**Hand-over note: classroom tracked robot**

I visited a group of schools and after-school clubs. They want a small tracked robot that pupils of 10 and up can program. Last year's wheeled kits broke when children leaned on them. They will take 100 a year.

**What it must do**
- Drive at 0.2 m/s or more on hard indoor floors, and turn on the spot.
- Notice a 50 mm toy brick in its path.
- Straddle a flat cable duct 65 mm wide and 10 mm high.
- Run 4 hours on a charge, at an average draw of 3 W.
- Survive a child's hand pressing down on the body with 100 N.

**What it must fit**
- A storage tray 210 mm long, 160 mm wide and 115 mm deep, one robot to a tray.
- Mass up to 550 g.
- Their own Arduino Uno boards: 68.6 x 53.4 mm, four 3.2 mm holes, 7 to 12 V at the supply input.
- Their own HC-SR04 ultrasonic sensors: board 45 x 20 mm, two 16 mm barrels at 26 mm centres, holes 41 x 16.5 mm apart.
- Their 18650 cells, 18.6 x 65.2 mm and 2.2 Ah, used in pairs at 7.4 V. They charge these in a desk charger, so cells must come out without tools.
- The USB cable must go in with the robot standing, above the tracks, so that fingers stay away from moving parts.
- One switch cuts the battery.

**Surroundings**
Dry rooms, 10 to 35 °C, some dust.

**Money**
Material and bought parts should stay under 90 euros a robot, without the Uno, sensor and cells that the schools own.

**Our side**
We print plastic parts and solder small boards to order. There is no budget for moulds, and one person assembles each robot at a bench with hand tools.

## Design

**1. What the numbers ask of the drive**

Turning on the spot is the hard case, because the tracks must scrub sideways. I take 550 g (5.4 N), rubber friction of 0.8 and all the weight on the wheels, 44.5 mm from the middle. The scrubbing moment is 0.8 x 5.4 x 0.0445 = 0.19 N m. With the bands 109 mm apart, each side pulls 1.76 N. At the band's centre line, 29 mm from the axis, that is 0.051 N m per drive wheel.

The other load is the hand. Centred, its 100 N puts 50 N on each track, outboard of the body; over one wall, the nearer track takes 84 N.

**2. Drive: an altered micro servo**

- A metal-geared MG90S gives 0.18 N m at stall. I allow a third of that, 0.06 N m, as lasting torque. It just covers 0.051 N m, with little left for the band's own bending loss.
- At 100 rpm free, it should hold about 67 rpm at that torque. The band's centre line, 29 mm from the axis, then runs at 0.20 m/s. Driving straight takes less torque, so it is faster.
- A separate gearmotor needs its own bracket and shaft coupling. The servo brings gears, output bush and flange in one cheap unit, which the 90 euro aim favours.
- An unaltered continuous servo still needs a converter, since two full cells exceed its 6 V. With a board needed anyway, I take out the servo's electronics and drive the motor from a bridge. The price is bench work on 200 servos a year.

**3. Track: one O-ring a side**

- Printed links at 10 mm pitch would need about 35 a side, or 7,000 a year to print and pin. A bought NBR O-ring, 100 x 5.7 mm, needs none of that.
- Its centreline is 332 mm long and the path round the wheels is 346 mm, so it is stretched 4 %. At a modulus of about 5.5 MPa that gives 25.5 mm² x 5.5 x 0.042 = 5.9 N a run and 12 N on each axle. No tensioner is needed.
- The wheels measure 64 mm (rear, driven) and 54 mm (front) over the band, on an 89 mm wheelbase. Two 64 mm wheels would stretch the ring almost 9 % and double the axle load.
- With friction of 0.5 over half a turn, the groove passes 11.8 x 3.8 / 5.8 = 7.7 N. A stalled servo pulls 0.18 / 0.029 = 6.2 N. Even at half tension, once the rubber relaxes, it passes 3.9 N against a turn's 1.76 N.

**4. Two closed track modules on one hull**

Axles straight in the hull walls would save plates, but the wheels would hang from one side. I put them between two 3 mm plates, 18.4 mm apart, as a module built on the bench.

- **Drive wheel:** the servo's bush carries the inner side. Outside, a 684 ball bearing runs on an M4 x 12 stub screw in the outer plate.
- **Idler:** it runs on a 6 x 14 mm stainless sleeve clamped on an M4 x 30 screw. The hub is 0.4 mm shorter than the sleeve, so the nut cannot pinch it.
- **Alignment:** both plates are drilled in one jig. The axle and tie holes are 4.1 mm, so the screws also locate.
- **Band guides:** two lugs stand 0.4 mm beside the lower run. Posts above them reach the inner plate and set the spacing.
- **Hull joint:** two M4 x 20 screws, 16 mm apart, go into brass inserts. Spigots on the stand-offs locate the module.

**5. A sloping deck between the USB socket and the sensor**

The USB socket must sit above the bands, which reach 64 mm. The sensor must sit low enough for a 50 mm brick. A level deck at 65 mm would serve the socket, but its front edge would stand 34 mm over the sensor's centre and need a front wall of its own. I slope the deck 20 degrees. It starts 84 mm high at the rear and ends 38 mm high, close behind the sensor, whose centre is at 31 mm.

The Uno lies at the rear and the 52 x 38 mm driver board in front of it. I allow 3.5 mm for the uncut tabs of the Uno's jack and USB socket, so it stands on 4.5 mm spacers; the driver board's 2.5 mm spacers would be 1 mm short.

A 2.5 mm panel closes the nose above the sensor and snaps into grooves in the walls. The sensor's own pins point up, and the 14 mm plug on them reaches 15 mm above its board. The panel therefore stands at 55 degrees, which leaves 17 mm there; at 40 degrees it would leave 9 mm. The cells hang under the deck. On their way out they pass between the servo cases, which are 40 mm apart; the pair of cells is 38 mm across.

**6. The hull wall under a hand**

Each 50 N acts about 19 mm from the middle of the thickened wall, so the bending moment is 0.94 N m. A doubler makes the wall 3.5 mm thick at the bolts. Over the 27 mm of doubler between bolts and deck, the stress is 943 / (27 x 3.5² / 6) = 17 MPa, against about 30 MPa for printed PETG. The plain 2 mm wall would see about 50 MPa over the same width. The 84 N of an off-centre hand give 29 MPa, which leaves no margin: the doubler must be thickened before release.

**7. Supply and wiring**

- Two 2.2 Ah cells hold 16.3 Wh. Four hours at 3 W take 12 Wh, and the Uno's step-up converter about 0.7 Wh more.
- The driver board carries a fuse, a reverse diode, a 5.4 V converter and two MOSFET bridges. Only its sockets are modelled yet; the circuit must be laid out before release. Both motors stalled draw 1.3 A of its 2 A. A 0.3 A polyfuse protects each motor.
- Behind the diode the cells give only about 6.2 V when the motors cut out, and the Uno needs 7 V. A step-up converter on the driver board holds its input at 9 V, above the 8.4 V of full cells. It takes about 1 cm² of the board's 20, of which the sockets cover 3.
- Motor and battery leads rise through two 10 mm holes in the deck. The plugs on the Uno have a blank way and meet a peg, so they cannot go in turned or shifted. A motor plug works either way round. The sensor's pins cannot be keyed, so its plug is marked at the red lead, which goes to Vcc.

**8. Making**

All structural parts are printed in PETG, which creeps less under nuts than PLA. At 100 a year, no mould would pay.

- **Hull:** lies on its left wall, so the layers run along the walls. Support for the right wall comes out through the open sides. Module seats and screw pilots are drilled.
- **Front panel:** show face on the bed.
- **Inner plates:** wheel side on the bed, with pad and stand-offs upward.
- **Outer plates:** show face on the bed. Only the lug tips need support.
- **Wheels:** outer face on the bed, groove supported, bearing seat reamed or bore drilled.
- **Driver board:** FR4, etched and reflowed.
- **Bought:** servos, O-rings, bearings, sleeves, screws, inserts, cell holder, strap, switch and plugs.

**9. Assembly and service**

1. Melt the inserts into the hull. Fit the driver board, Uno, pegs and cell holder.
2. Screw each altered servo to its inner plate. Add the long screws, wheels and band.
3. Screw each module to the hull and fit its outer plate. Then draw the hull screws tight through the middle windows, with both modules standing on a flat table.
4. Snap in the switch. Push the lead onto the sensor's pins, red to Vcc, and screw in the sensor.
5. Plug in the leads, slide in the panel, insert the cells and close the strap.

M4 screws are drawn to 0.3 N m, with a wave washer in each clamp to take up settling. A driver reaches the hull screws through the outer plate's middle window, so a module comes off whole. The hull covers the heads of the idler's and the upper tie's long screws, so their inner or spacing nuts must hold them.

**10. Check against the brief**

| Target | Verdict |
|---|---|
| Tray 210 x 160 x 115 mm | Met: about 185 x 143 x 102 mm |
| Mass 550 g | Not shown: 440 g needs part-filled prints, and solid ones bring about 570 g; infill must be set and a robot weighed |
| 0.2 m/s | Not shown: 0.20 m/s at lasting torque, up to 0.30 m/s unloaded; the band's loss must be measured |
| Turn on the spot | Not shown: 0.041 N m at 440 g leaves 0.019 of 0.06 for band losses; more would need a stronger servo |
| Notice a 50 mm brick | To be tested |
| Duct 65 x 10 mm | Met: 77 mm between screw heads, 14.5 mm under the hull |
| 4 hours at 3 W | Not shown: 12.7 of 16.3 Wh must come before the cut-off at 3.25 V a cell; check the cells' discharge curve |
| 100 N hand | Open: 29 of about 30 MPa in the wall; to be tested with a thicker doubler |
| Uno at 7 to 12 V | Met by calculation: 9 V from the step-up converter, where the cells alone would fall to about 6.2 V |
| Uno and sensor fit | Met with the schools' boards as they are: the Uno's uncut tabs take 3.5 of 4.5 mm, and the plug on the sensor's own pins 15 of 17 mm |
| USB above the tracks | Met: 92 mm against 64 mm |
| Cells out without tools | Met: strap |
| One battery switch | Met; USB still feeds the Uno |
| 90 euros | Not costed; servo, O-ring and printing serve it, but the parts list must be priced |
| 100 a year | No moulds needed; printing and bench hours still to be worked out |
| 10 to 35 °C, some dust | Not shown: the polyfuses' hold at 35 °C must be worked out, and dust in the idler bores tested |
| Pupils program it | To be tried with a class |

**Weak spots**
- The deck bends across its print layers; its stress under the hand must be calculated before release.
- Spigot play of 0.2 mm over 16 mm lets a module tilt 0.7 degrees, or 1.1 mm over the wheelbase. That is why the modules are tightened on a flat table.
- The lugs clear the floor by only 2.8 mm, so thick carpet will catch them.
- Speed is open loop, so the robot will not hold an exact line.
- The sensor's plug can be pushed on turned, in spite of its mark, and that may spoil the sensor. It still needs a lip that strikes the board when turned.

design.py (build123d, millimetres) builds the pieces and their assembly, and ends with product, the parts list, where each made piece names the folder of its shop programs. Its other words: bodies: what moves as one, the first standing still; joins: how the copies of a body hold; joints: a tree, each at 0 in the pose drawn; holds_by: the pair that keeps a setting, or hand, or load; stops: copies that meet at the end of a range; couples: gears, screws, belts and cables; rolls: how it runs on the floor; cables: drawn only; order: each copy with the way it comes from, and how far; show: about six seconds of the product at work; along: threaded on before the wire is fixed; in_place: wound, tied or threaded where it sits; yearly: how many are made in a year; spec: the ratings, loads, sizes and flows of such a product; drives: what moves each axis. Part 1 of 2:

FILE: design.py
"""A printed tracked robot with two servo-driven O-ring bands, an Arduino Uno and an ultrasonic sensor.

In the robot's own frame x runs from nose to tail and y to its right; the origin lies on the floor under the rear axle.
HEADING stands it with its nose toward -y.
"""
from math import acos, atan2, cos, degrees, hypot, radians, sin, tan

from build123d import *


LEFT, RIGHT = -1, 1
SIDES = (LEFT, RIGHT)
ON_FLOOR = (Align.CENTER, Align.CENTER, Align.MIN)
HANGING = (Align.CENTER, Align.CENTER, Align.MAX)


def polar(start, length, angle):
    """The point that lies a length from start, at an angle."""
    return (start[0] + length * cos(radians(angle)), start[1] + length * sin(radians(angle)))


# Standard hardware
M4, M4_CLEAR, M4_FITTED = 4, 4.5, 4.1  # fitted holes are drilled in a jig, so that their screws act as dowels
WASHER_D, WASHER_BORE, WASHER_T = 9, 4.3, 0.8  # ISO 7089 M4
WAVE_T = 0.5  # DIN 137 M4, pressed flat: one in each clamp keeps it tight while the PETG settles
NUT_FLATS, NUT_T = 7, 2  # ISO 4035 M4
LONG_SCREW, HULL_SCREW, STUB_SCREW = 30, 20, 12
M2, M2_CLEAR, HORN_SCREW = 2, 2.4, 5
INSERT_D, INSERT_LENGTH = 5, 6  # M4 heat-set insert, drawn at its hole's size: the knurl is 0.4 larger and melts in
SERVO_SCREW, SERVO_PILOT_D = (2.2, 8), 1.7  # tapping screws, as diameter and length
SMALL_SCREW, SMALL_PILOT_D = (1.7, 5), 1.3
HOLDER_SCREW, HOLDER_PILOT_D, HOLDER_CLEAR = (2.5, 6), 2, 2.7
UNO_SCREW, DRIVER_SCREW, M2_CLOSE = 10, 8, 2.2  # ISO 7045 M2, through each board's spacers and the deck
M2_WASHER, M2_NUT_FLATS, M2_NUT_T = (4.5, 2.2, 0.3), 4, 1.6  # ISO 7092 and ISO 4032
UNO_SPACER, DRIVER_SPACER = (4.5, 2.2, 4.5), (4.5, 2.2, 2.5)  # nylon; the Uno's are taller, to clear its uncut tabs
BEARING_D, BEARING_W, BEARING_RINGS = 9, 4, (5.6, 6)  # 684 ball bearing, in each drive wheel on its stub screw
SLEEVE_D, SLEEVE_BORE, SLEEVE_LENGTH = 6, 4.2, 14  # steel spacer sleeve, on which each idler runs
LEAD_IN, EDGE, FIT = 0.4, 0.3, 0.2  # chamfer at a mouth, chamfer on the print bed, play in a printed seat
DRILL_POINT = 118

# Wheels and bands
CORD = 5.7  # O-ring 100 x 5.7, stretched 4 %
DRIVE_OVER_BAND, IDLER_OVER_BAND = 64, 54
WHEELBASE = 89
DRIVE_AXLE, IDLER_AXLE = (0, DRIVE_OVER_BAND / 2), (-WHEELBASE, IDLER_OVER_BAND / 2)
BAND_PROUD, GROOVE_W = 1.25, 5.9
WHEEL_W, WHEEL_EDGE = 12, 0.6
IDLER_BORE, END_PLAY = SLEEVE_D + 0.2, 0.4
BEARING_SEAT_D, BEARING_SUNK, BEARING_SHOULDER_D = BEARING_D - 0.05, 0.4, 7.5  # the shoulder meets the outer ring only
TOWER_RECESS_D, TOWER_RECESS = 25, 1  # room for the servo's gear tower
WEB_T, RIM_T, WHEEL_RIB, HORN_BAR, HUB_D = 3, 5, 2, 12.5, 14  # the wheels are hollowed from the inner face
HUB_BOSS_D, HUB_BOSS = 10, SLEEVE_LENGTH - END_PLAY - WHEEL_W  # the idler's hub is longer than its rim

# Across the robot, from the centre line outward
HULL_IN, WALL_T, STANDOFF, PLATE_T = 35.5, 2, 5.5, 3
HULL_OUT = HULL_IN + WALL_T
INNER_IN = HULL_OUT + STANDOFF
INNER_OUT = INNER_IN + PLATE_T
SLEEVE_IN = INNER_OUT + WASHER_T
SLEEVE_OUT = SLEEVE_IN + SLEEVE_LENGTH
WHEEL_OUT = SLEEVE_OUT - END_PLAY / 2
WHEEL_IN = WHEEL_OUT - WHEEL_W
BAND_Y = WHEEL_IN + WHEEL_W / 2
OUTER_IN = SLEEVE_OUT + 2 * WASHER_T + NUT_T
OUTER_OUT = OUTER_IN + PLATE_T

# Hull: corners of the side wall as (x, z)
NOSE, BROW, CROWN, TAIL, CHIN = (-140.5, 41), (-108, 87), (25.5, 95), (45, 84.5), (-124, 14.5)
KEEL_ANGLE, KEEL_LENGTH, WALL_CORNER_R = 13, 81, 0.6
HEEL = polar(CHIN, KEEL_LENGTH, KEEL_ANGLE)
HULL_BOLT, HULL_BOLT_PITCH = (-58.5, 41.5), 16
HULL_BOLTS = [HULL_BOLT, polar(HULL_BOLT, HULL_BOLT_PITCH, KEEL_ANGLE)]
DOUBLER_R, DOUBLER_T = 9, 1.5  # thickens the wall from the bolts up to the deck
INSERT_BOSS_D, INSERT_BOSS = 10, 8
# a spigot on the rear stand-off locates each track module, and a flatted one on the front stand-off sets its pitch
SPIGOT_HOLE, SPIGOT_SEAT, SPIGOT_LENGTH, SPIGOT_PLAY, SPIGOT_FLATS = 8, 2.6, 1.5, 0.2, 7
FLOOR_START, FLOOR_RISE, RIB_T = 3, 0.6, 2.5
FLOOR_LENGTH = 16  # behind it a bulkhead rises to the deck
DECK_END, DECK_ANGLE, DECK_LENGTH, DECK_T = (29, 84), 20, 135, 4
# Places on the deck are (u, y): u runs up the slope and is 0 at the rear edge
DECK = Plane(origin=(DECK_END[0], 0, DECK_END[1]), x_dir=(cos(radians(DECK_ANGLE)), 0, sin(radians(DECK_ANGLE))),
             z_dir=(-sin(radians(DECK_ANGLE)), 0, cos(radians(DECK_ANGLE))))
LEAD_HOLE, LEAD_HOLE_D = (-75, 25.5), 10
SWITCH_AT, SWITCH_CUTOUT = (-13, 28), (13.8, 8.8)  # KCD11 rocker switch
SWITCH_RELIEF, SWITCH_PANEL = (18, 12), 2  # the deck is thinned from below for the switch's barbs
HOOK_U, HOOK_WINDOW, HOOK_D = -8.5, (9, 16), 8  # window with a tongue
# centre, length and direction of the slots; two of the Uno's screws and one of the driver board's pass through them
DECK_SLOTS = [((-14.5, 19), 11.5, 0), ((-64, 13.9), 11.5, 0), ((-73, 5.5), 7, 90)]
NUT_SEAT = 1.6  # the boards' nuts lie in pockets from below, which leave so much of the deck

# Front panel: it slides down a blind groove in each wall, and the walls spring shut behind it. Spreading them at the brow frees it
PANEL_ANGLE = degrees(atan2(BROW[1] - NOSE[1], BROW[0] - NOSE[0]))
PANEL_START, PANEL_LENGTH, PANEL_SUNK, PANEL_T = 3, 52, 2.2, 2.5
PANEL_GROOVE, PANEL_TAPER = 1, 4
GROOVE_MOUTH, GROOVE_FLARE = 10, 1  # the groove's top end is flared to both sides, to catch the panel's tip
PANEL_CENTRE = polar(polar(NOSE, PANEL_START + PANEL_LENGTH / 2, PANEL_ANGLE), PANEL_SUNK + PANEL_T / 2, PANEL_ANGLE - 90)

# HC-SR04 sensor: it hangs over the nose floor, screwed to a shelf on each wall
PCB_T = 1.6
SENSOR_X, SENSOR_Z, SENSOR_PCB = -122.5, 31, (45, 20)
BARREL_D, BARREL_LENGTH, BARREL_PITCH, BARREL_BORE, BARREL_RECESS = 16, 12.5, 26, 13, 3.5
SENSOR_HOLES, SENSOR_HOLE_D = (41, 16.5), 2
SENSOR_PINS_UP, SENSOR_PLUG_UP, SENSOR_PLUG_H = 8.5, 2.5, 14  # its own angled pins point up from the board's back, and a crimp plug sits on them
SENSOR_BACK = SENSOR_X + PCB_T
SENSOR_SCREWS = [(side * SENSOR_HOLES[0] / 2, SENSOR_HOLES[1] / 2) for side in SIDES]  # in the upper holes
SHELF_Z, SHELF_T, SHELF_END = SENSOR_Z + SENSOR_HOLES[1] / 2, 4, -99
SHELF_IN, SHELF_PILOT = 17, 4.5
GUSSET, GUSSET_T = 14, 2  # under each shelf, behind the board

# Track plates
PLATE_REAR_R, PLATE_FRONT_R = 25.5, 21
WINDOW_REAR_R, WINDOW_FRONT_R = 21, 16
SPOKE_ANGLE, SPOKE_TAPER, SPOKE_TIP_R = 224, 13, 4.7
MID_WINDOW = [(-72, 24.3), (-35.3, 40.8), (-36.3, 50.2), (-78, 45.6)]
MID_WINDOW_ARC_R, MID_WINDOW_CORNER_R = 23.3, 3.5
TIE_RADIUS, TIE_ANGLES = 35, (151, 216)
TIES = [polar(DRIVE_AXLE, TIE_RADIUS, a) for a in TIE_ANGLES]
LONG_BOLTS = [IDLER_AXLE, *TIES]
STANDOFF_D = 11
PAD, PAD_H, PAD_CORNER_R = (34, 16.5), 2, 1.5
GUIDE_XS, GUIDE_D, GUIDE_LOW, GUIDE_GAP = (-63.5, -37.5), 6, 2.8, 0.4  # lugs beside the band's lower run

# MG90S micro servo: z runs along its shaft and is 0 at the flange's seat
SERVO_BODY, SERVO_SHAFT_OFF, SERVO_OPENING = (22.8, 12.2), 5.5, (23.2, 12.6)
SERVO_FLANGE, SERVO_FLANGE_T, SERVO_HOLE_PITCH = 32, 2.5, 28
SERVO_BASE = -18.5 - SERVO_FLANGE_T
SERVO_TOP, SERVO_TOWER, SPLINE_TOP = (SERVO_BASE + height for height in (22.5, 28.5, 32.5))
TOWER_D, TOWER_PILOT_D, GEAR_CAP_D, GEAR_CAP_OFF = 11.6, 11.7, 5.6, 6  # the gear tower centres the servo in the inner plate
SERVO_Y = INNER_IN - PAD_H
SERVO_HOLES = [-SERVO_SHAFT_OFF + way * SERVO_HOLE_PITCH / 2 for way in (-1, 1)]
SPLINE_D, SPLINE_TEETH, SPLINE_TOOTH, SPLINE_THREAD = 4.8, 20, 0.25, 5
HORN_HUB_D, HORN_TIP_D, HORN_REACH, HORN_ARM_T = 7, 4, 14, 1.5
HORN_FOOT, HORN_TOP = SPLINE_TOP - 3.4, SPLINE_TOP + 1.1
HORN_POCKET = SERVO_Y + HORN_TOP - WHEEL_IN
HORN_SCREW_R, HORN_SCREW_DEPTH = 10, 4.2

# Arduino Uno R3: its own x runs from the socket edge, its own y from the power jack's side
UNO_Y, UNO_LIFT, DRIVER_LIFT = 21.5, UNO_SPACER[2], DRIVER_SPACER[2]
UNO_OUTLINE = [(0, 0), (66, 0), (66, 2.5), (68.6, 5.1), (68.6, 37.9), (66, 40.4), (66, 51.9), (64.5, 53.4), (0, 53.4)]
UNO_HOLES, UNO_HOLE_D = [(14, 2.5), (66.1, 7.6), (66.1, 35.6), (15.3, 50.8)], 3.2
UNO_SCREWS = [(-x, UNO_Y - y) for x, y in UNO_HOLES]
PIN_PITCH, PIN, HEADER_H = 2.54, 0.64, 8.5
POWER_ROW, DIGITAL_ROW = 2.54, 50.8
# centre, and the ways in the order of rising x
HEADERS = {"power": ((36.83, POWER_ROW), ("NC", "IOREF", "RESET", "3V3", "5V", "GND1", "GND2", "VIN")),
           "analog": ((57.15, POWER_ROW), ("A0", "A1", "A2", "A3", "A4", "A5")),
           "long": ((30.23, DIGITAL_ROW), ("SCL", "SDA", "AREF", "GND3", "D13", "D12", "D11", "D10", "D9", "D8")),
           "signal": ((54.61, DIGITAL_ROW), ("D7", "D6", "D5", "D4", "D3", "D2", "D1", "D0"))}
# polarising pegs shut these ways and the plugs have no pin there, so a plug that is turned, shifted or on the wrong header won't seat
KEYED_WAYS = {"power": ("3V3",), "analog": ("A2",), "long": ("AREF", "GND3"), "signal": ("D1",)}
FUNNEL, FUNNEL_DEPTH = 1.4, 0.8
ANGLE_PLUG_H, PLUG_PIN, PLUG_GRIP = 3, 6, 0.03  # a plug is so much tight in its socket
CHIP_AT, ICSP_HEADERS = (46, 16.4), (((18.3, 45.7), 0), ((64.9, 27.9), 90))
TAIL_LENGTH, TAIL_W = 2, 1.2  # leads under the board
UNO_TABS, TAB_LENGTH = [((7.25, 7.6), (7.5, 6)), ((6.25, 38.1), (7.5, 14))], 3.5  # of jack and USB socket, uncut

# Motor driver board: places are taken from its centre, along u and y
DRIVER_U, DRIVER_SIZE, DRIVER_CORNER_R = -95.5, (52, 38), 2
DRIVER_HOLES = [(22.5, 7), (22.5, -15), (-5.5, 15), (-5.5, -15)]
DRIVER_SCREWS = [(DRIVER_U + x, y) for x, y in DRIVER_HOLES]
BOARD_SCREWS = UNO_SCREWS + DRIVER_SCREWS
DECK_HOLES = UNO_SCREWS[2:] + DRIVER_SCREWS[1:]  # for the screws that have no slot
XH = dict(pitch=2.5, ends=4.9, width=5.75, height=7, mated=9.8, pins_off=0.525)  # JST XH, top entry
PH = dict(pitch=2, ends=3.9, width=4.5, height=6, mated=8, pins_off=0.55)  # JST PH, top entry
KK = dict(pitch=2.54, ends=2.54, width=5.8, height=11.7, mated=17.3, pins_off=0)  # Molex KK 254, which takes a servo's own plug
KK_BASE, KK_WALL, KK_PIN = 3.3, 1, 7.5
SOCKET_WALL, SOCKET_FLOOR = 0.6, 1.6
# series, ways, centre of the housing, turn
SOCKETS = {"right motor": (KK, 3, (16.5, 14), 0), "left motor": (KK, 3, (4.5, 14), 0), "battery": (XH, 2, (-19, 14), 0),
           "signal": (PH, 6, (6, -15), 0), "power": (PH, 2, (22.5, -0.4), -90), "sensor": (PH, 4, (-18, -15), 0)}

# Open holder for two 18650 cells: z runs away from the deck's underside
HOLDER, HOLDER_U, HOLDER_WALL, HOLDER_SIDE = (77, 41, 19), -60, 1.5, 1.2
HOLDER_CHAMBER = 5  # at the front end, for its protection circuit
CELL_D, CELL_LENGTH, CELL_PITCH, CELL_Z = 18.6, 65.2, 19.4, 10.4  # 18650 cell
CELL_BED_D = 18.8
HOLDER_BASE, HOLDER_LOW, CONTACT_T, HOLDER_LIP = 1.2, 14.4, 0.8, 0.4
FOOT_NECK, FOOT_PLATE = (3, 0.5), (7, 0.4)  # each contact's foot is held in an end wall
CELL_PLUS = HOLDER[0] / 2 - HOLDER_WALL - CONTACT_T
HOLDER_HOLE = (33.5, 17)  # in the corner beside each spring, past the cell's end
HOLDER_SCREWS = [(HOLDER_U + side * HOLDER_HOLE[0], side * HOLDER_HOLE[1]) for side in SIDES]
HOLDER_RIB_W, HOLDER_RIB, HOLDER_PILOT = 7, 3, 5.4  # it stands on two ribs, between which the strap passes over it
STRAP_W, STRAP_T = 20, 1.2  # a hook-and-loop strap keeps the cells in, and is pulled open to charge them

# KCD11 rocker switch
SWITCH_BEZEL, SWITCH_DEPTH, SWITCH_TAG, SWITCH_TAG_PITCH = (15, 10.5, 1.5), 9, 2.5, 5  # its tags are clipped after soldering
ROCKER, ROCKER_PIVOT, ROCKER_THROW = (10, 6, 2), 1, 12


def across(y):
    """The upright plane at y; its x and y are the robot's x and z."""
    return Plane.XZ.offset(-y)


def on_deck(u, height):
    """(x, z) of a place on the deck."""
    return polar(polar(DECK_END, u, DECK_ANGLE), height, DECK_ANGLE + 90)


def on_keel(along, height):
    """(x, z) of a place over the wall's lower front edge."""
    return polar(polar(CHIN, along, KEEL_ANGLE), height, KEEL_ANGLE + 90)


def outline(points):
    """A face through corners, whichever way round they are listed."""
    area = sum(a[0] * b[1] - a[1] * b[0] for a, b in zip(points, [*points[1:], points[0]]))
    return Face(Wire.make_polygon(points if area > 0 else points[::-1]))


def two_circles(a, a_r, b, b_r):
    """The face that a string closes round two circles."""
    way = degrees(atan2(b[1] - a[1], b[0] - a[0]))
    spread = degrees(acos((a_r - b_r) / hypot(b[0] - a[0], b[1] - a[1])))
    a1, a2, b1, b2 = (polar(c, r, way + s * spread) for c, r in ((a, a_r), (b, b_r)) for s in (1, -1))
    return Face(Wire([Edge.make_three_point_arc(a1, polar(a, a_r, way + 180), a2), Edge.make_line(a2, b2),
                      Edge.make_three_point_arc(b2, polar(b, b_r, way), b1), Edge.make_line(b1, a1)]))


def edges_at(part, axis, at):
    """The edges that lie in the plane square to an axis at that place."""
    return part.edges().filter_by(lambda e: all(abs(e.position_at(t).dot(axis.direction) - at) < 1e-4 for t in (0, 0.3, 0.6)))


def drilled(d, depth):
    """A blind hole down from z = 0, with its lead-in and the drill's point."""
    point = d / 2 / tan(radians(DRILL_POINT / 2))
    with BuildPart() as hole:
        with BuildSketch(Plane.XZ):
            add(outline([(0, 0), (d / 2 + EDGE, 0), (d / 2, -EDGE), (d / 2, -depth), (0, -depth - point)]))
        revolve(axis=Axis.Z)
    return hole.part


def pin_x(k, ways, pitch):
    return (k - (ways - 1) / 2) * pitch


def header_way(header, way):
    """(x, y) on the Uno of one way of a header."""
    (x, y), ways = HEADERS[header]
    return x + pin_x(ways.index(way), len(ways), PIN_PITCH), y


# ---------------------------------------------------------------- Hull
def hull_wall():
    """The right wall, with the panel's groove, the sensor's shelf and the seats of its track module."""
    inward, inside = (0, -1, 0), across(HULL_IN)
    groove_l, groove_w = PANEL_LENGTH / 2 + FIT, (PANEL_T + FIT) / 2
    groove = [(-groove_l, groove_w), (groove_l - GROOVE_MOUTH, groove_w), (groove_l, groove_w + GROOVE_FLARE)]
    shelf_under, shelf_top, shelf_root = SHELF_Z - SHELF_T / 2, SHELF_Z + SHELF_T / 2, on_deck(RIB_T - DECK_LENGTH, 0)
    notch_y = SENSOR_PCB[0] / 2 + FIT
    with BuildPart() as wall:
        with BuildSketch(inside) as profile:
            add(outline([NOSE, CHIN, HEEL, TAIL, CROWN, BROW]))
            fillet(profile.vertices(), WALL_CORNER_R)
        extrude(amount=WALL_T, dir=(0, 1, 0))
        chamfer(edges_at(wall, Axis.Y, HULL_OUT), EDGE)
        # groove for the front panel
        with BuildSketch(inside):
            with Locations(Location(PANEL_CENTRE, PANEL_ANGLE)):
                add(outline(groove + [(x, -y) for x, y in reversed(groove)]))
        extrude(amount=PANEL_GROOVE, dir=(0, 1, 0), mode=Mode.SUBTRACT)
        # shelf from the deck forward, notched for the corner of the sensor's board
        with BuildSketch(inside):
            add(outline([(SENSOR_X, shelf_under), (shelf_root[0], shelf_under), shelf_root, (SHELF_END, shelf_top), (SENSOR_X, shelf_top)]))
        extrude(amount=HULL_IN - SHELF_IN, dir=inward)
        with BuildSketch(Plane.XY.offset(SHELF_Z)):
            add(outline([(SENSOR_X, 0), (SENSOR_X, notch_y + LEAD_IN), (SENSOR_X + LEAD_IN, notch_y), (SENSOR_BACK, notch_y), (SENSOR_BACK, 0)]))
        extrude(amount=SHELF_T, both=True, mode=Mode.SUBTRACT)
        # gusset on which the board leans
        with BuildSketch(across(SHELF_IN)):
            add(outline([(SENSOR_BACK, shelf_under), (SENSOR_BACK, shelf_under - GUSSET), (SENSOR_BACK + GUSSET_T, shelf_under - GUSSET), (SENSOR_BACK + GUSSET, shelf_under)]))
        extrude(amount=GUSSET_T, dir=(0, 1, 0))
        with Locations(Plane(origin=(SENSOR_BACK, SENSOR_HOLES[0] / 2, SHELF_Z), z_dir=(-1, 0, 0)).location):
            add(drilled(SMALL_PILOT_D, SHELF_PILOT), mode=Mode.SUBTRACT)
        # doubler, bosses and holes for the track module
        with BuildSketch(inside):
            add(two_circles(HULL_BOLTS[0], DOUBLER_R, HULL_BOLTS[1], DOUBLER_R))
        extrude(amount=DOUBLER_T, dir=inward)
        with BuildSketch(inside):
            with Locations(*HULL_BOLTS):
                Circle(INSERT_BOSS_D / 2)
        extrude(amount=INSERT_BOSS, dir=inward)
        with Locations(*[Plane(origin=(x, HULL_OUT, z), z_dir=(0, 1, 0)).location for x, z in HULL_BOLTS]):
            CounterBoreHole(INSERT_D / 2, SPIGOT_HOLE / 2, SPIGOT_SEAT)
        mouths = edges_at(wall, Axis.Y, HULL_OUT).filter_by(lambda e: e.is_closed)
        mouths += edges_at(wall, Axis.Y, HULL_OUT - SPIGOT_SEAT).filter_by(lambda e: e.radius < SPIGOT_HOLE / 2 - EDGE)
        chamfer(mouths, EDGE)
    return wall.part


def make_hull():
    """One piece: the flat deck, the bulkhead and the nose floor between the two walls."""
    floor_end, floor_top = FLOOR_START + FLOOR_LENGTH, FLOOR_RISE + RIB_T
    top = [on_deck(0, 0), on_deck(-DECK_LENGTH, 0), on_keel(floor_end - RIB_T, floor_top), on_keel(FLOOR_START, floor_top)]
    under = [on_deck(0, -DECK_T), on_deck(-DECK_LENGTH, -DECK_T), on_keel(floor_end, FLOOR_RISE), on_keel(FLOOR_START, FLOOR_RISE)]
    nut_room, wall = M2_NUT_FLATS + FIT, hull_wall()
    with BuildPart() as hull:
        with BuildSketch(across(0)):
            add(outline(top + under[::-1]))
            with Locations(*[on_deck(u, -DECK_T) for u, _ in HOLDER_SCREWS]):
                Rectangle(HOLDER_RIB_W, 2 * HOLDER_RIB, rotation=DECK_ANGLE)
        extrude(amount=HULL_IN, both=True)
        # openings of the deck
        with BuildSketch(DECK):
            with Locations((HOOK_U, 0)):
                Rectangle(*HOOK_WINDOW)
            with Locations((HOOK_U - HOOK_WINDOW[0] / 2, 0)):
                Circle(HOOK_D / 2, mode=Mode.SUBTRACT)
            with Locations(*[(LEAD_HOLE[0], side * LEAD_HOLE[1]) for side in SIDES]):
                Circle(LEAD_HOLE_D / 2)
            with Locations(SWITCH_AT):
                Rectangle(*SWITCH_CUTOUT)
            for centre, length, direction in DECK_SLOTS:
                with Locations(centre):
                    SlotOverall(length, M2_CLOSE, rotation=direction)
            with Locations(*DECK_HOLES):
                Circle(M2_CLOSE / 2)
        extrude(amount=-DECK_T, mode=Mode.SUBTRACT)
        chamfer(hull.edges().filter_by(GeomType.CIRCLE).filter_by(lambda e: abs(e.radius - LEAD_HOLE_D / 2) < 0.01), EDGE)
        # from below: room for the switch's barbs, pockets that keep the boards' nuts from turning, and the cell holder's pilots
        with BuildSketch(DECK.offset(-SWITCH_PANEL)):
            with Locations(SWITCH_AT):
                Rectangle(*SWITCH_RELIEF)
        extrude(amount=SWITCH_PANEL - DECK_T, mode=Mode.SUBTRACT)
        with BuildSketch(DECK.offset(-NUT_SEAT)):
            with Locations(*BOARD_SCREWS):
                RegularPolygon(nut_room / 2, 6, major_radius=False)
        extrude(amount=NUT_SEAT - DECK_T, mode=Mode.SUBTRACT)
        with BuildSketch(DECK.offset(-DECK_T - HOLDER_RIB)):
            with Locations(*HOLDER_SCREWS):
                Circle(HOLDER_PILOT_D / 2)
        extrude(amount=HOLDER_PILOT, mode=Mode.SUBTRACT)
        add(wall)
        add(mirror(wall, Plane.XZ, mode=Mode.PRIVATE))
    return hull.part


def make_front_panel():
    """x runs up the slope, and z out of the show face."""
    half_l, half_w = PANEL_LENGTH / 2, HULL_IN + PANEL_GROOVE - FIT / 2
    edge = [(-half_l, HULL_IN - FIT / 2), (PANEL_TAPER - half_l, half_w), (half_l, half_w)]  # the taper spreads the walls
    with BuildPart() as panel:
        with BuildSketch():
            add(outline(edge + [(x, -y) for x, y in reversed(edge)]))
        extrude(amount=PANEL_T / 2, both=True)
        chamfer(panel.edges().filter_by(Axis.Z, reverse=True).filter_by(Axis.Y), EDGE)
    return panel.part


# ---------------------------------------------------------------- Track modules
def tower_outline(d, cap_d):
    """The servo's gear tower and the cap of the gear beside it, seen along the shaft."""
    with BuildSketch() as tower:
        Circle(d / 2)
        SlotCenterPoint((-GEAR_CAP_OFF / 2, 0), (0, 0), cap_d)
    return tower.sketch


def make_inner_plate_left():
    """Drawn from outside: x and y are the robot's x and z, and z = 0 is the face toward the hull."""
    servo = Location(polar(DRIVE_AXLE, -SERVO_SHAFT_OFF, KEEL_ANGLE), KEEL_ANGLE)
    with BuildPart() as plate:
        with BuildSketch():
            add(two_circles(DRIVE_AXLE, PLATE_REAR_R, IDLER_AXLE, PLATE_FRONT_R))
        extrude(amount=PLATE_T)
        with BuildSketch():
            with Locations(servo):
                RectangleRounded(*PAD, PAD_CORNER_R)
        extrude(amount=-PAD_H)
        with BuildSketch():
            with Locations(*HULL_BOLTS):
                Circle(STANDOFF_D / 2)
        extrude(amount=-STANDOFF)
        with BuildSketch(Plane.XY.offset(-STANDOFF)):
            with Locations(*HULL_BOLTS):
                Circle((SPIGOT_HOLE - SPIGOT_PLAY) / 2)
        extrude(amount=-SPIGOT_LENGTH)
        chamfer(edges_at(plate, Axis.Z, -STANDOFF - SPIGOT_LENGTH), LEAD_IN)
        # the front spigot has two flats, so that only the rear one sets the module's place along the hull
        with Locations(Location((*HULL_BOLT, -STANDOFF), (0, 0, KEEL_ANGLE))):
            with GridLocations(SPIGOT_FLATS + SPIGOT_LENGTH, 0, 2, 1):
                Box(SPIGOT_LENGTH, SPIGOT_HOLE, SPIGOT_LENGTH, align=HANGING, mode=Mode.SUBTRACT)
        with Locations(servo):
            Box(*SERVO_OPENING, PAD_H, align=HANGING, mode=Mode.SUBTRACT)  # MG90S case
        with BuildSketch(Plane.XY.offset(PLATE_T)):
            add(tower_outline(TOWER_PILOT_D, GEAR_CAP_D + 2 * FIT).moved(Location(DRIVE_AXLE, KEEL_ANGLE)))
            with Locations(*LONG_BOLTS):
                Circle(M4_FITTED / 2)
            with Locations(*HULL_BOLTS):
                Circle(M4_CLEAR / 2)
        extrude(amount=-PLATE_T - STANDOFF - SPIGOT_LENGTH, mode=Mode.SUBTRACT)
        mouths = edges_at(plate, Axis.Z, 0).filter_by(GeomType.CIRCLE).filter_by(lambda e: abs(e.radius - M4_FITTED / 2) < 0.01)
        chamfer(edges_at(plate, Axis.Z, PLATE_T) + edges_at(plate, Axis.Z, -PAD_H) + mouths, EDGE)
        with BuildSketch(Plane.XY.offset(PLATE_T)):
            with Locations(*[polar(DRIVE_AXLE, x, KEEL_ANGLE) for x in SERVO_HOLES]):
                Circle(SERVO_PILOT_D / 2)
        extrude(amount=-PLATE_T - PAD_H, mode=Mode.SUBTRACT)
    return plate.part


def make_inner_plate_right():
    with BuildPart() as plate:
        add(mirror(make_inner_plate_left(), Plane.XZ, mode=Mode.PRIVATE))
    return plate.part


def make_outer_plate_left():
    """Drawn from outside: x and y are the robot's x and z, and z = 0 is the face toward the wheels."""
    post_z = CORD + GUIDE_GAP + GUIDE_D / 2
    with BuildSketch() as windows:
        add(outline(MID_WINDOW))
        fillet(windows.vertices().sort_by(Axis.X)[-2:], MID_WINDOW_CORNER_R)
        with Locations(IDLER_AXLE):
            Circle(MID_WINDOW_ARC_R, mode=Mode.SUBTRACT)
        for axle, radius in ((DRIVE_AXLE, WINDOW_REAR_R), (IDLER_AXLE, WINDOW_FRONT_R)):
            with Locations(axle):
                Circle(radius)
            root_r = SPOKE_TIP_R + radius * sin(radians(SPOKE_TAPER))
            add(two_circles(polar(axle, radius, SPOKE_ANGLE), root_r, axle, SPOKE_TIP_R), mode=Mode.SUBTRACT)
    with BuildPart() as plate:
        with BuildSketch():
            add(two_circles(DRIVE_AXLE, PLATE_REAR_R, IDLER_AXLE, PLATE_FRONT_R))
            add(windows.sketch, mode=Mode.SUBTRACT)
            with Locations(DRIVE_AXLE, *LONG_BOLTS):
                Circle(M4_FITTED / 2, mode=Mode.SUBTRACT)
        extrude(amount=PLATE_T)
        show_face = plate.faces().sort_by(Axis.Z)[-1]
        chamfer(show_face.outer_wire().edges() + plate.edges().filter_by(lambda e: e.is_closed), EDGE)
        # each guide has a lug beside the band, and a post over it that stops on the inner plate
        with BuildSketch():
            for x in GUIDE_XS:
                add(two_circles((x, post_z), GUIDE_D / 2, (x, GUIDE_LOW + GUIDE_D / 3), GUIDE_D / 3))
        extrude(amount=BAND_Y + CORD / 2 + GUIDE_GAP - OUTER_IN)
        with BuildSketch():
            with Locations(*[(x, post_z) for x in GUIDE_XS]):
                Circle(GUIDE_D / 2)
        extrude(amount=INNER_OUT - OUTER_IN)
        chamfer(edges_at(plate, Axis.Z, INNER_OUT - OUTER_IN), LEAD_IN)
    return plate.part


def make_outer_plate_right():
    with BuildPart() as plate:
        add(mirror(make_outer_plate_left(), Plane.XZ, mode=Mode.PRIVATE))
    return plate.part


def wheel_section(over_band, hub):
    """Half the section of a grooved wheel: x is the radius, y runs from the inner face outward. hub: the corners from the outer face through the bore to the inner face."""
    rim = over_band / 2 - BAND_PROUD
    with BuildSketch() as section:
        add(outline([(rim, 0), (rim, WHEEL_W), *hub]))
        chamfer(section.vertices().group_by(Axis.X)[-1], WHEEL_EDGE)
        with Locations((over_band / 2 - CORD + GROOVE_W, WHEEL_W / 2)):
            SlotOverall(2 * GROOVE_W, GROOVE_W, mode=Mode.SUBTRACT)
    return section.sketch


def wheel_hollow(over_band, bar):
    """The four pockets between a wheel's hub, ribs and rim; bar is the width of the rib along x."""
    with BuildSketch() as pockets:
        Circle(over_band / 2 - CORD - RIM_T)
        Circle(HUB_D / 2, mode=Mode.SUBTRACT)
        Rectangle(over_band, bar, mode=Mode.SUBTRACT)
        Rectangle(WHEEL_RIB, over_band, mode=Mode.SUBTRACT)
        fillet(pockets.vertices(), WHEEL_RIB / 2)
    return pockets.sketch


def horn_outline(play=0):
    """The servo's two-arm horn, seen along the shaft."""
    with BuildSketch() as arms:
        add(two_circles((0, 0), HORN_HUB_D / 2 + play, (HORN_REACH, 0), HORN_TIP_D / 2 + play))
        split(bisect_by=Plane.YZ)
        mirror(about=Plane.YZ)
    return arms.sketch


def make_drive_wheel():
    seat, shoulder, floor = BEARING_SEAT_D / 2, BEARING_SHOULDER_D / 2, WHEEL_W - BEARING_SUNK - BEARING_W
    hub = [(seat + LEAD_IN, WHEEL_W), (seat, WHEEL_W - LEAD_IN), (seat, floor), (shoulder, floor), (shoulder, 0)]
    with BuildPart() as wheel:
        with BuildSketch(Plane.XZ):
            add(wheel_section(DRIVE_OVER_BAND, hub))
        revolve(axis=Axis.Z)
        extrude(wheel_hollow(DRIVE_OVER_BAND, HORN_BAR), amount=WHEEL_W - WEB_T, dir=(0, 0, 1), mode=Mode.SUBTRACT)
        Cylinder(TOWER_RECESS_D / 2, TOWER_RECESS, align=ON_FLOOR, mode=Mode.SUBTRACT)
        extrude(horn_outline(FIT / 2), amount=HORN_POCKET, dir=(0, 0, 1), mode=Mode.SUBTRACT)
        with Locations((-HORN_SCREW_R, 0, HORN_POCKET), (HORN_SCREW_R, 0, HORN_POCKET)):
            Cylinder(SMALL_PILOT_D / 2, HORN_SCREW_DEPTH, align=ON_FLOOR, mode=Mode.SUBTRACT)
    return wheel.part


def make_idler_wheel():
    bore, boss = IDLER_BORE / 2, HUB_BOSS_D / 2
    hub = [(bore + EDGE, WHEEL_W), (bore, WHEEL_W - EDGE), (bore, EDGE - HUB_BOSS), (bore + EDGE, -HUB_BOSS), (boss, -HUB_BOSS), (boss, 0)]
    with BuildPart() as wheel:
        with BuildSketch(Plane.XZ):
            add(wheel_section(IDLER_OVER_BAND, hub))
        revolve(axis=Axis.Z)
        extrude(wheel_hollow(IDLER_OVER_BAND, WHEEL_RIB), amount=WHEEL_W - WEB_T, dir=(0, 0, 1), mode=Mode.SUBTRACT)
    return wheel.part


def make_band():
    """The O-ring as it lies round both wheels: x and y are the robot's x and z."""
    way = two_circles(DRIVE_AXLE, (DRIVE_OVER_BAND - CORD) / 2, IDLER_AXLE, (IDLER_OVER_BAND - CORD) / 2).outer_wire()
    with BuildPart() as band:
        with BuildSketch(Plane(origin=way @ 0, x_dir=(0, 0, 1), z_dir=way % 0)):
            Circle(CORD / 2)
        sweep(path=way)
    return band.part


# ---------------------------------------------------------------- Servo
def spline_outline():
    return outline([polar((0, 0), SPLINE_D / 2 - k % 2 * SPLINE_TOOTH, k * 180 / SPLINE_TEETH) for k in range(2 * SPLINE_TEETH)])


def make_servo_case():
    length, width = SERVO_BODY
    with BuildPart() as case:
        with BuildSketch(Plane.XY.offset(SERVO_BASE)):
            with Locations((-SERVO_SHAFT_OFF, 0)):
                RectangleRounded(length, width, 0.8)
        extrude(amount=SERVO_TOP - SERVO_BASE)
        with BuildSketch():
            with Locations((-SERVO_SHAFT_OFF, 0)):
                RectangleRounded(SERVO_FLANGE, width, 0.8)
            with Locations(*[(x, 0) for x in SERVO_HOLES]):
                Circle(M2_CLEAR / 2, mode=Mode.SUBTRACT)
        extrude(amount=-SERVO_FLANGE_T)
        # gear tower, with the bush of the output shaft
        with BuildSketch(Plane.XY.offset(SERVO_TOP)):
            add(tower_outline(TOWER_D, GEAR_CAP_D))
        extrude(amount=SERVO_TOWER - SERVO_TOP)
        chamfer(edges_at(case, Axis.Z, SERVO_TOWER), LEAD_IN)
        with Locations((0, 0, SERVO_TOP)):
            Cylinder(SPLINE_D / 2 + 0.05, SERVO_TOWER - SERVO_TOP, align=ON_FLOOR, mode=Mode.SUBTRACT)
        # heads of the four case screws
        with Locations((-SERVO_SHAFT_OFF, 0, SERVO_BASE)):
            with GridLocations(length - 3.2, width - 3.2, 2, 2):
                Cylinder(1.3, 0.8, align=ON_FLOOR, mode=Mode.SUBTRACT)
                Cylinder(1, 0.8, align=ON_FLOOR)
    return case.part


def make_servo_output():
    with BuildPart() as shaft:
        with Locations((0, 0, SERVO_TOP + 0.1)):
            Cylinder(SPLINE_D / 2, HORN_FOOT - SERVO_TOP - 0.1, align=ON_FLOOR)
        with BuildSketch(Plane.XY.offset(HORN_FOOT)):
            add(spline_outline())
        extrude(amount=SPLINE_TOP - HORN_FOOT)
        with Locations((0, 0, SPLINE_TOP)):
            Cylinder(1, SPLINE_THREAD, align=HANGING, mode=Mode.SUBTRACT)
    return shaft.part


def make_servo_horn():
    with BuildPart() as horn:
        with BuildSketch(Plane.XY.offset(HORN_TOP)):
            add(horn_outline())
            Circle(M2_CLEAR / 2, mode=Mode.SUBTRACT)
            with Locations((-HORN_SCREW_R, 0), (HORN_SCREW_R, 0)):
                Circle((SMALL_SCREW[0] + FIT) / 2, mode=Mode.SUBTRACT)
        extrude(amount=-HORN_ARM_T)
        with BuildSketch(Plane.XY.offset(HORN_FOOT)):
            Circle(HORN_HUB_D / 2)
        extrude(amount=HORN_TOP - HORN_ARM_T - HORN_FOOT)
        with BuildSketch(Plane.XY.offset(HORN_FOOT)):
            add(spline_outline())
        extrude(amount=SPLINE_TOP - HORN_FOOT, mode=Mode.SUBTRACT)
    return horn.part


# ---------------------------------------------------------------- Fasteners
def make_pan_screw(d, length, head_d, head_h, point=0):
    """A pan head with a cross recess; point is the length of a tapping screw's cone."""
    tip = [(d / 10, -length), (d / 2, point - length)] if point else [(0.38 * d, -length), (d / 2, 0.12 * d - length)]
    with BuildPart() as screw:
        with BuildSketch(Plane.XZ) as section:
            add(outline([(0, -length), *tip, (d / 2, 0), (head_d / 2, 0), (head_d / 2, head_h), (0, head_h)]))
            fillet(section.vertices().group_by(Axis.X)[-1].sort_by(Axis.Y)[-1], 0.55 * head_h)
        revolve(axis=Axis.Z)
        for way in (Plane.XZ, Plane.YZ):
            with BuildSketch(way):
                add(outline([(-0.27 * head_d, head_h), (-0.08 * head_d, 0.3 * head_h), (0.08 * head_d, 0.3 * head_h), (0.27 * head_d, head_h)]))
            extrude(amount=head_d / 18, both=True, mode=Mode.SUBTRACT)
    return screw.part


def make_m4_screw(length):
    return make_pan_screw(M4, length, 8, 3.1)  # ISO 7045


def make_horn_screw():
    """ISO 4762 M2: its head passes through the bearing's bore."""
    with BuildPart() as screw:
        Cylinder(M2 / 2, HORN_SCREW, align=HANGING)
        Cylinder(1.9, M2, align=ON_FLOOR)
        chamfer(edges_at(screw, Axis.Z, -HORN_SCREW) + edges_at(screw, Axis.Z, M2), 0.2)
        with BuildSketch(Plane.XY.offset(M2)):
            RegularPolygon(0.75, 6, major_radius=False)
        extrude(amount=-1, mode=Mode.SUBTRACT)
    return screw.part


def make_tapping_screw(d, length):
    return make_pan_screw(d, length, 1.9 * d, 0.83 * d, point=0.8 * d)


def make_nut(d, flats, height):
    with BuildPart() as nut:
        Cylinder(flats * 0.58, height, align=ON_FLOOR)
        chamfer(nut.edges().filter_by(GeomType.CIRCLE), 0.064 * flats)
        with BuildSketch():
            RegularPolygon(flats / 2, 6, major_radius=False)
            Circle(d / 2, mode=Mode.SUBTRACT)
        extrude(amount=height, mode=Mode.INTERSECT)
    return nut.part


def make_insert():
    with BuildPart() as insert:
        Cylinder(INSERT_D / 2, INSERT_LENGTH, align=HANGING)
        Hole(M4 / 2)
    return insert.part


def make_ring(outside, bore, height):
    """A washer, a sleeve or a bearing's ring."""
    with BuildPart() as ring:
        Cylinder(outside / 2, height, align=ON_FLOOR)
        Hole(bore / 2)
    return ring.part


# ---------------------------------------------------------------- Arduino Uno
def make_uno_board():
    with BuildPart() as board:
        with BuildSketch():
            add(outline(UNO_OUTLINE))
            with Locations(*UNO_HOLES):
                Circle(UNO_HOLE_D / 2, mode=Mode.SUBTRACT)
        extrude(amount=-PCB_T)
        # the leads and tabs under it are drawn as bars
        with BuildSketch(Plane.XY.offset(-PCB_T)):
            for centre, ways in HEADERS.values():
                with Locations(centre):
                    Rectangle((len(ways) - 1) * PIN_PITCH + TAIL_W, TAIL_W)
            with Locations(CHIP_AT):
                with GridLocations(0, 3 * PIN_PITCH, 1, 2):
                    Rectangle(13 * PIN_PITCH + TAIL_W, TAIL_W)
            for centre, turn in ICSP_HEADERS:
                with Locations(centre):
                    Rectangle(2 * PIN_PITCH + TAIL_W, PIN_PITCH + TAIL_W, rotation=turn)
        extrude(amount=-TAIL_LENGTH)
        for centre, size in UNO_TABS:
            with Locations((*centre, -PCB_T)):
                Box(*size, TAB_LENGTH, align=HANGING)
    return board.part


def make_usb_socket():
    """USB type B; the mouth is at x = 0."""
    with BuildPart() as socket:
        Box(16.2, 12, 10.9, align=(Align.MIN, Align.CENTER, Align.MIN))
        with BuildSketch(Plane.YZ) as mouth:
            with Locations((0, 5.5)):
                Rectangle(8.5, 7.8)
                chamfer(mouth.vertices().group_by(Axis.Y)[-1], 1.5)
                Rectangle(5.6, 3.2, mode=Mode.SUBTRACT)
        extrude(amount=9, mode=Mode.SUBTRACT)
    return socket.part


def make_power_jack():
    """For a 5.5 x 2.1 plug; the mouth is at x = 0."""
    with BuildPart() as jack:
        Box(3.5, 9, 11, align=(Align.MIN, Align.CENTER, Align.MIN))
        with BuildSketch(Plane.YZ):
            Rectangle(8.4, 6.3, align=(Align.CENTER, Align.MIN))
            with Locations((0, 6.3)):
                Circle(4.2)
        extrude(amount=13.5)
        with BuildSketch(Plane.YZ):
            with Locations((0, 6.3)):
                Circle(3.15)
                Circle(1, mode=Mode.SUBTRACT)
        extrude(amount=9, mode=Mode.SUBTRACT)
    return jack.part


def make_header(ways):
    """A row of sockets at 2.54 mm pitch."""
    with BuildPart() as header:
        Box(ways * PIN_PITCH, 2.5, HEADER_H, align=ON_FLOOR)
        with Locations((0, 0, HEADER_H)):
            with GridLocations(PIN_PITCH, 0, ways, 1):
                Box(FUNNEL, FUNNEL, FUNNEL_DEPTH, align=HANGING, mode=Mode.SUBTRACT)
                Box(PIN, PIN, 6.5, align=HANGING, mode=Mode.SUBTRACT)
    return header.part


def make_uno_chip():
    """ATmega328P in its 28-pin socket."""
    with BuildPart() as chip:
        Box(35.5, 10, 4, align=ON_FLOOR)
        Box(34.6, 7, 7.7, align=ON_FLOOR)
        with GridLocations(PIN_PITCH, 0, 14, 1):
            Box(1.2, 7.8, 6, align=ON_FLOOR)
    return chip.part


def make_uno_capacitor():
    with BuildPart() as can:
        Box(6.6, 6.6, 1.2, align=ON_FLOOR)
        Cylinder(3.15, 5.8, align=ON_FLOOR)
        fillet(can.edges().sort_by(Axis.Z)[-1], 0.4)
    return can.part


def make_crystal():
    """HC-49/S can."""
    with BuildPart() as can:
        with BuildSketch():
            SlotOverall(10.5, 4)
        extrude(amount=3.6)
        fillet(can.edges().group_by(Axis.Z)[-1], 0.5)
    return can.part


def make_reset_button():
    with BuildPart() as button:
        Box(6, 6, 2.5, align=ON_FLOOR)
        Cylinder(1.6, 3.6, align=ON_FLOOR)
    return button.part


def make_pin_header(columns, rows):
    with BuildPart() as header:
        Box(columns * PIN_PITCH, rows * PIN_PITCH, 2.5, align=ON_FLOOR)
        with GridLocations(PIN_PITCH, PIN_PITCH, columns, rows):
            Box(PIN, PIN, HEADER_H, align=ON_FLOOR)
    return header.part


def make_angle_plug(header):
    """A low plug as long as one of the Uno's headers, with no pin at the keyed way; its wires leave it sideways."""
    ways = HEADERS[header][1]
    with BuildPart() as plug:
        Box(len(ways) * PIN_PITCH, 3, ANGLE_PLUG_H, align=ON_FLOOR)
        with Locations(*[(pin_x(k, len(ways), PIN_PITCH), 0) for k, way in enumerate(ways) if way not in KEYED_WAYS[header]]):
            Box(PIN + PLUG_GRIP, PIN + PLUG_GRIP, PLUG_PIN, align=HANGING)
    return plug.part


def make_polarising_peg():
    with BuildPart() as peg:
        Box(FUNNEL - 0.1, FUNNEL - 0.1, FUNNEL_DEPTH, align=HANGING)
        Box(PIN + PLUG_GRIP, PIN + PLUG_GRIP, PLUG_PIN, align=HANGING)
    return peg.part


# ---------------------------------------------------------------- Sensor: z looks forward from the board's face
def make_sensor_board():
    with BuildPart() as board:
        with BuildSketch():
            Rectangle(*SENSOR_PCB)
            with GridLocations(*SENSOR_HOLES, 2, 2):
                Circle(SENSOR_HOLE_D / 2, mode=Mode.SUBTRACT)
        extrude(amount=-PCB_T)
        with Locations((0, -2, -PCB_T)):
            with GridLocations(13, 0, 3, 1):
                Box(4, 8.7, 1.5, align=HANGING)  # its three chips
    return board.part

def make_sensor_barrel():
    with BuildPart() as barrel:
        Cylinder(BARREL_D / 2, BARREL_LENGTH, align=ON_FLOOR)
        with Locations((0, 0, BARREL_LENGTH)):
            Cylinder(BARREL_BORE / 2, BARREL_RECESS + 1, align=HANGING, mode=Mode.SUBTRACT)
        fillet(barrel.edges().group_by(Axis.Z)[-1], 0.3)
    return barrel.part


def make_sensor_cone():
    """The transducer's dark face, with the cone in its middle."""
    with BuildPart() as cone:
        Cylinder(BARREL_BORE / 2, 1, align=ON_FLOOR)
        with Locations((0, 0, 1)):
            Cone(3.5, 1, 1.5, align=ON_FLOOR)
    return cone.part


# ---------------------------------------------------------------- Motor driver
def make_driver_board():
    with BuildPart() as board:
        with BuildSketch():
            RectangleRounded(*DRIVER_SIZE, DRIVER_CORNER_R)
            with Locations(*DRIVER_HOLES):
                Circle(M2_CLOSE / 2, mode=Mode.SUBTRACT)
        extrude(amount=PCB_T)
    return board.part


def socket_size(name):
    series, ways = SOCKETS[name][:2]
    return (ways - 1) * series["pitch"] + series["ends"], series["width"]


def socket_mouth(name, grip=0):
    """The inside of a socket, with the two slots that key its plug."""
    length, width = socket_size(name)
    with BuildSketch() as mouth:
        Rectangle(length - 2 * SOCKET_WALL + grip, width - 2 * SOCKET_WALL + grip)
        with GridLocations(length - 3.4, 0, 2, 1):
            Rectangle(1, width / 2, align=(Align.CENTER, Align.MIN))
    return mouth.sketch


def make_socket(name):
    series = SOCKETS[name][0]
    with BuildPart() as socket:
        Box(*socket_size(name), series["height"], align=ON_FLOOR)
        with BuildSketch(Plane.XY.offset(SOCKET_FLOOR)):
            add(socket_mouth(name))
        extrude(amount=series["height"], mode=Mode.SUBTRACT)
    return socket.part


def make_motor_socket():
    length, width = socket_size("left motor")
    with BuildPart() as socket:
        Box(length, width, KK_BASE, align=ON_FLOOR)
        with Locations((0, (KK_WALL - width) / 2)):
            Box(length - KK["ends"], KK_WALL, KK["height"], align=ON_FLOOR)
        with GridLocations(KK["pitch"], 0, 3, 1):
            Box(PIN, PIN, KK_BASE + KK_PIN, align=ON_FLOOR)
    return socket.part


def make_crimp_plug(ways, height):
    """A row of sockets at 2.54 mm pitch, on the end of a lead."""
    with BuildPart() as plug:
        Box(ways * PIN_PITCH, PIN_PITCH, height, align=ON_FLOOR)
        with GridLocations(PIN_PITCH, 0, ways, 1):
            Box(PIN - PLUG_GRIP, PIN - PLUG_GRIP, KK_PIN + 0.5, align=ON_FLOOR, mode=Mode.SUBTRACT)
    return plug.part


def make_plug(name):
    series = SOCKETS[name][0]
    with BuildPart() as plug:
        with BuildSketch(Plane.XY.offset(SOCKET_FLOOR)):
            add(socket_mouth(name, PLUG_GRIP))
        extrude(amount=series["mated"] - SOCKET_FLOOR)
        with Locations((0, 0, series["mated"])):
            Box(*socket_size(name), 0.8, align=HANGING)
    return plug.part


# ---------------------------------------------------------------- Battery and switch
def contact_foot():
    """z = 0 lies on the holder's end wall."""
    with BuildPart() as foot:
        Cylinder(FOOT_NECK[0] / 2, FOOT_NECK[1], align=HANGING)
        with Locations((0, 0, -FOOT_NECK[1])):
            Box(FOOT_PLATE[0], *FOOT_PLATE, align=HANGING)
    return foot.part


def make_cell_holder():
    length, width, height = HOLDER
    inside, inside_w = length - 2 * HOLDER_WALL, width - 2 * HOLDER_SIDE
    with BuildPart() as holder:
        with Locations((-HOLDER_CHAMBER / 2, 0)):
            Box(length + HOLDER_CHAMBER, width, height, align=ON_FLOOR)
        # a bed for each cell, whose lips close a little over it
        with BuildSketch(Plane.YZ):
            with Locations(*[(side * CELL_PITCH / 2, CELL_Z) for side in SIDES]):
                Circle(CELL_BED_D / 2)
                Rectangle(CELL_D - 2 * HOLDER_LIP, height, align=(Align.CENTER, Align.MIN))
        extrude(amount=inside / 2, both=True, mode=Mode.SUBTRACT)
        with Locations(*[(way * (inside / 2 - 7), 0, HOLDER_BASE) for way in (-1, 1)]):
            Box(14, inside_w, height, align=ON_FLOOR, mode=Mode.SUBTRACT)
        with Locations((0, 0, HOLDER_LOW)):
            Box(inside, width, height, align=ON_FLOOR, mode=Mode.SUBTRACT)
        foot = contact_foot()
        with Locations(*[Pos(way * inside / 2, side * CELL_PITCH / 2, CELL_Z) * Rot(0, -way * 90, 0) for way in (-1, 1) for side in SIDES]):
            add(foot, mode=Mode.SUBTRACT)
        with Locations(*[(side * HOLDER_HOLE[0], -side * HOLDER_HOLE[1], 0) for side in SIDES]):
            Cylinder(HOLDER_CLEAR / 2, HOLDER_BASE, align=ON_FLOOR, mode=Mode.SUBTRACT)
    return holder.part


def make_cell_strap():
    """It lies tight round the holder and both cells; its lapped ends are drawn as one thickness."""
    rim, cell = (HOLDER[1] / 2, HOLDER_LOW), (CELL_PITCH / 2, CELL_Z)
    dy, dz = rim[0] - cell[0], rim[1] - cell[1]
    half = [(rim[0], 0), rim, polar(cell, CELL_D / 2, degrees(atan2(dz, dy) + acos(CELL_D / 2 / hypot(dy, dz))))]
    with BuildSketch() as inside:
        add(outline(half + [(-y, z) for y, z in reversed(half)]))
        SlotCenterPoint((0, CELL_Z), cell, CELL_D)
    with BuildPart() as strap:
        with BuildSketch(Plane.YZ):
            offset(inside.sketch, STRAP_T)
            add(inside.sketch, mode=Mode.SUBTRACT)
        extrude(amount=STRAP_W / 2, both=True)
    return strap.part


def make_cell_contact(d, length, bore):
    """A contact button or a coil spring; z = 0 lies on the holder's end wall."""
    with BuildPart() as contact:
        Cylinder(d / 2, length, align=ON_FLOOR)
        with Locations((0, 0, 0.5)):
            Cylinder(bore / 2, length, align=ON_FLOOR, mode=Mode.SUBTRACT)  # the spring's coils are drawn as a tube
        add(contact_foot())
    return contact.part


def make_cell():
    with BuildPart() as cell:
        Cylinder(CELL_D / 2, CELL_LENGTH - 1.2, align=ON_FLOOR)
        chamfer(cell.edges().filter_by(GeomType.CIRCLE), 0.4)
        Cylinder(3.3, CELL_LENGTH, align=ON_FLOOR)
    return cell.part


def make_switch_body():
    length, width = (size - FIT for size in SWITCH_CUTOUT)
    pocket_floor = ROCKER_PIVOT - ROCKER[0] / 2 * sin(radians(ROCKER_THROW)) - ROCKER[2] * cos(radians(ROCKER_THROW))
    with BuildPart() as body:
        Box(*SWITCH_BEZEL, align=ON_FLOOR)
        chamfer(body.edges().group_by(Axis.Z)[-1], 0.6)
        Box(length, width, SWITCH_DEPTH, align=HANGING)
        # barbs that catch under the deck
        with BuildSketch(Plane.XZ):
            for way in (-1, 1):
                add(outline([(way * length / 2, -SWITCH_PANEL), (way * (length / 2 + 0.6), -SWITCH_PANEL), (way * length / 2, -SWITCH_PANEL - 3)]))
        extrude(amount=2, both=True)
        with Locations((0, 0, -SWITCH_DEPTH)):
            with GridLocations(SWITCH_TAG_PITCH, 0, 2, 1):
                Box(0.5, 3.7, SWITCH_TAG, align=HANGING)
        with Locations((0, 0, pocket_floor)):
            Box(ROCKER[0] + 1.4, ROCKER[1] + 0.3, SWITCH_DEPTH, align=ON_FLOOR, mode=Mode.SUBTRACT)
    return body.part


def make_switch_rocker():
    """Its origin lies on its pivot."""
    length, width, depth = ROCKER
    with BuildPart() as rocker:
        with BuildSketch(Plane.XZ):
            add(outline([(-length / 2, -depth), (length / 2, -depth), (length / 2, 2.6), (0, 1.6), (-length / 2, 2.6)]))
        extrude(amount=width / 2, both=True)
    return rocker.part


# ---------------------------------------------------------------- Places
HEADING = Rot(0, 0, 90)


def headed(vector):
    """A point or direction of the robot's own frame, as the robot stands."""
    return [round(v, 6) for v in (HEADING * Pos(*vector)).position]


def outward(side, at, y, turn=0):
    """On an axis across the robot through (x, z), y from the centre line, with z pointing outward."""
    return HEADING * Plane(origin=(at[0], side * y, at[1]), x_dir=(cos(radians(turn)), 0, sin(radians(turn))), z_dir=(0, side, 0)).location


def inward(side, at, y, turn=0):
    return outward(side, at, y, turn) * Rot(180, 0, 0)


def deck_place(at, height):
    return HEADING * DECK.location * Pos(*at, height)


def socket_place(name):
    centre, turn = SOCKETS[name][2:]
    return DRIVER * Pos(*centre, PCB_T) * Rot(0, 0, turn)


def servo_place(side):
    return outward(side, DRIVE_AXLE, SERVO_Y, KEEL_ANGLE)


UNO = deck_place((0, UNO_Y), UNO_LIFT + PCB_T) * Rot(0, 0, 180)
DRIVER = deck_place((DRIVER_U, 0), DRIVER_LIFT)
BATTERY = deck_place((HOLDER_U, 0), -DECK_T - HOLDER_RIB) * Rot(180, 0, 0)
SWITCH = deck_place(SWITCH_AT, 0)
SENSOR = HEADING * Plane(origin=(SENSOR_X, 0, SENSOR_Z), x_dir=(0, -1, 0), z_dir=(-1, 0, 0)).location
# z points up along the sensor's pins
SENSOR_PINS = SENSOR * Rot(0, 180, 0) * Pos(0, SENSOR_PINS_UP, PCB_T + PIN_PITCH / 2) * Rot(-90, 0, 0)
# each cell's frame stands on its negative end
CELLS = [BATTERY * Pos(way * (CELL_PLUS - CELL_LENGTH), way * CELL_PITCH / 2, CELL_Z) * Rot(0, way * 90, 0) for way in (-1, 1)]
CELL_SPRING = 2 * CELL_PLUS + CONTACT_T - CELL_LENGTH

if __name__ == "__main__":
    washer, wave_washer = (make_ring(WASHER_D, WASHER_BORE, t) for t in (WASHER_T, WAVE_T))
    long_screw, hull_screw, stub_screw = (make_m4_screw(n) for n in (LONG_SCREW, HULL_SCREW, STUB_SCREW))
    small_screw, servo_screw, holder_screw = (make_tapping_screw(*size) for size in (SMALL_SCREW, SERVO_SCREW, HOLDER_SCREW))
    uno_screw, driver_screw = (make_pan_screw(M2, n, 4, 1.6) for n in (UNO_SCREW, DRIVER_SCREW))
    uno_spacer, driver_spacer, board_washer = (make_ring(*size) for size in (UNO_SPACER, DRIVER_SPACER, M2_WASHER))
    board_nut = make_nut(M2, M2_NUT_FLATS, M2_NUT_T)
    nut, insert, horn_screw = make_nut(M4, NUT_FLATS, NUT_T), make_insert(), make_horn_screw()
    sleeve, peg = make_ring(SLEEVE_D, SLEEVE_BORE, SLEEVE_LENGTH), make_polarising_peg()
    inner_ring, outer_ring = make_ring(BEARING_RINGS[0], M4, BEARING_W), make_ring(BEARING_D, BEARING_RINGS[1], BEARING_W)
    drive_wheel, idler_wheel, band = make_drive_wheel(), make_idler_wheel(), make_band()
    servo_case, servo_output, servo_horn = make_servo_case(), make_servo_output(), make_servo_horn()
    header_8, capacitor, icsp = make_header(8), make_uno_capacitor(), make_pin_header(3, 2)
    barrel, cone, cell = make_sensor_barrel(), make_sensor_cone(), make_cell()
    cell_spring, cell_contact = make_cell_contact(7, CELL_SPRING, 5.8), make_cell_contact(6, CONTACT_T, 2)
    motor_socket, motor_plug = make_motor_socket(), make_crimp_plug(3, KK["mated"] - KK_BASE)
    barrels = [SENSOR * Pos(side * BARREL_PITCH / 2, 0, 0) for side in SIDES]
    motors = [socket_place(name) for name in ("left motor", "right motor")]
    assembly = Compound(children=[
        HEADING * make_hull(),  # Hull-1
        HEADING * Location((PANEL_CENTRE[0], 0, PANEL_CENTRE[1]), (0, -PANEL_ANGLE, 0)) * make_front_panel(),  # Front panel-1
        outward(LEFT, (0, 0), INNER_IN) * make_inner_plate_left(),  # Inner plate left-1
        outward(RIGHT, (0, 0), INNER_IN) * make_inner_plate_right(),  # Inner plate right-1
        outward(LEFT, (0, 0), OUTER_IN) * make_outer_plate_left(),  # Outer plate left-1
        outward(RIGHT, (0, 0), OUTER_IN) * make_outer_plate_right(),  # Outer plate right-1
        *[outward(s, DRIVE_AXLE, WHEEL_IN, KEEL_ANGLE) * drive_wheel for s in SIDES],  # Drive wheel
        *[outward(s, IDLER_AXLE, WHEEL_IN) * idler_wheel for s in SIDES],  # Idler wheel
        *[HEADING * across(s * BAND_Y).location * band for s in SIDES],  # Band
        *[servo_place(s) * servo_case for s in SIDES],  # Servo case
        *[servo_place(s) * servo_output for s in SIDES],  # Servo output
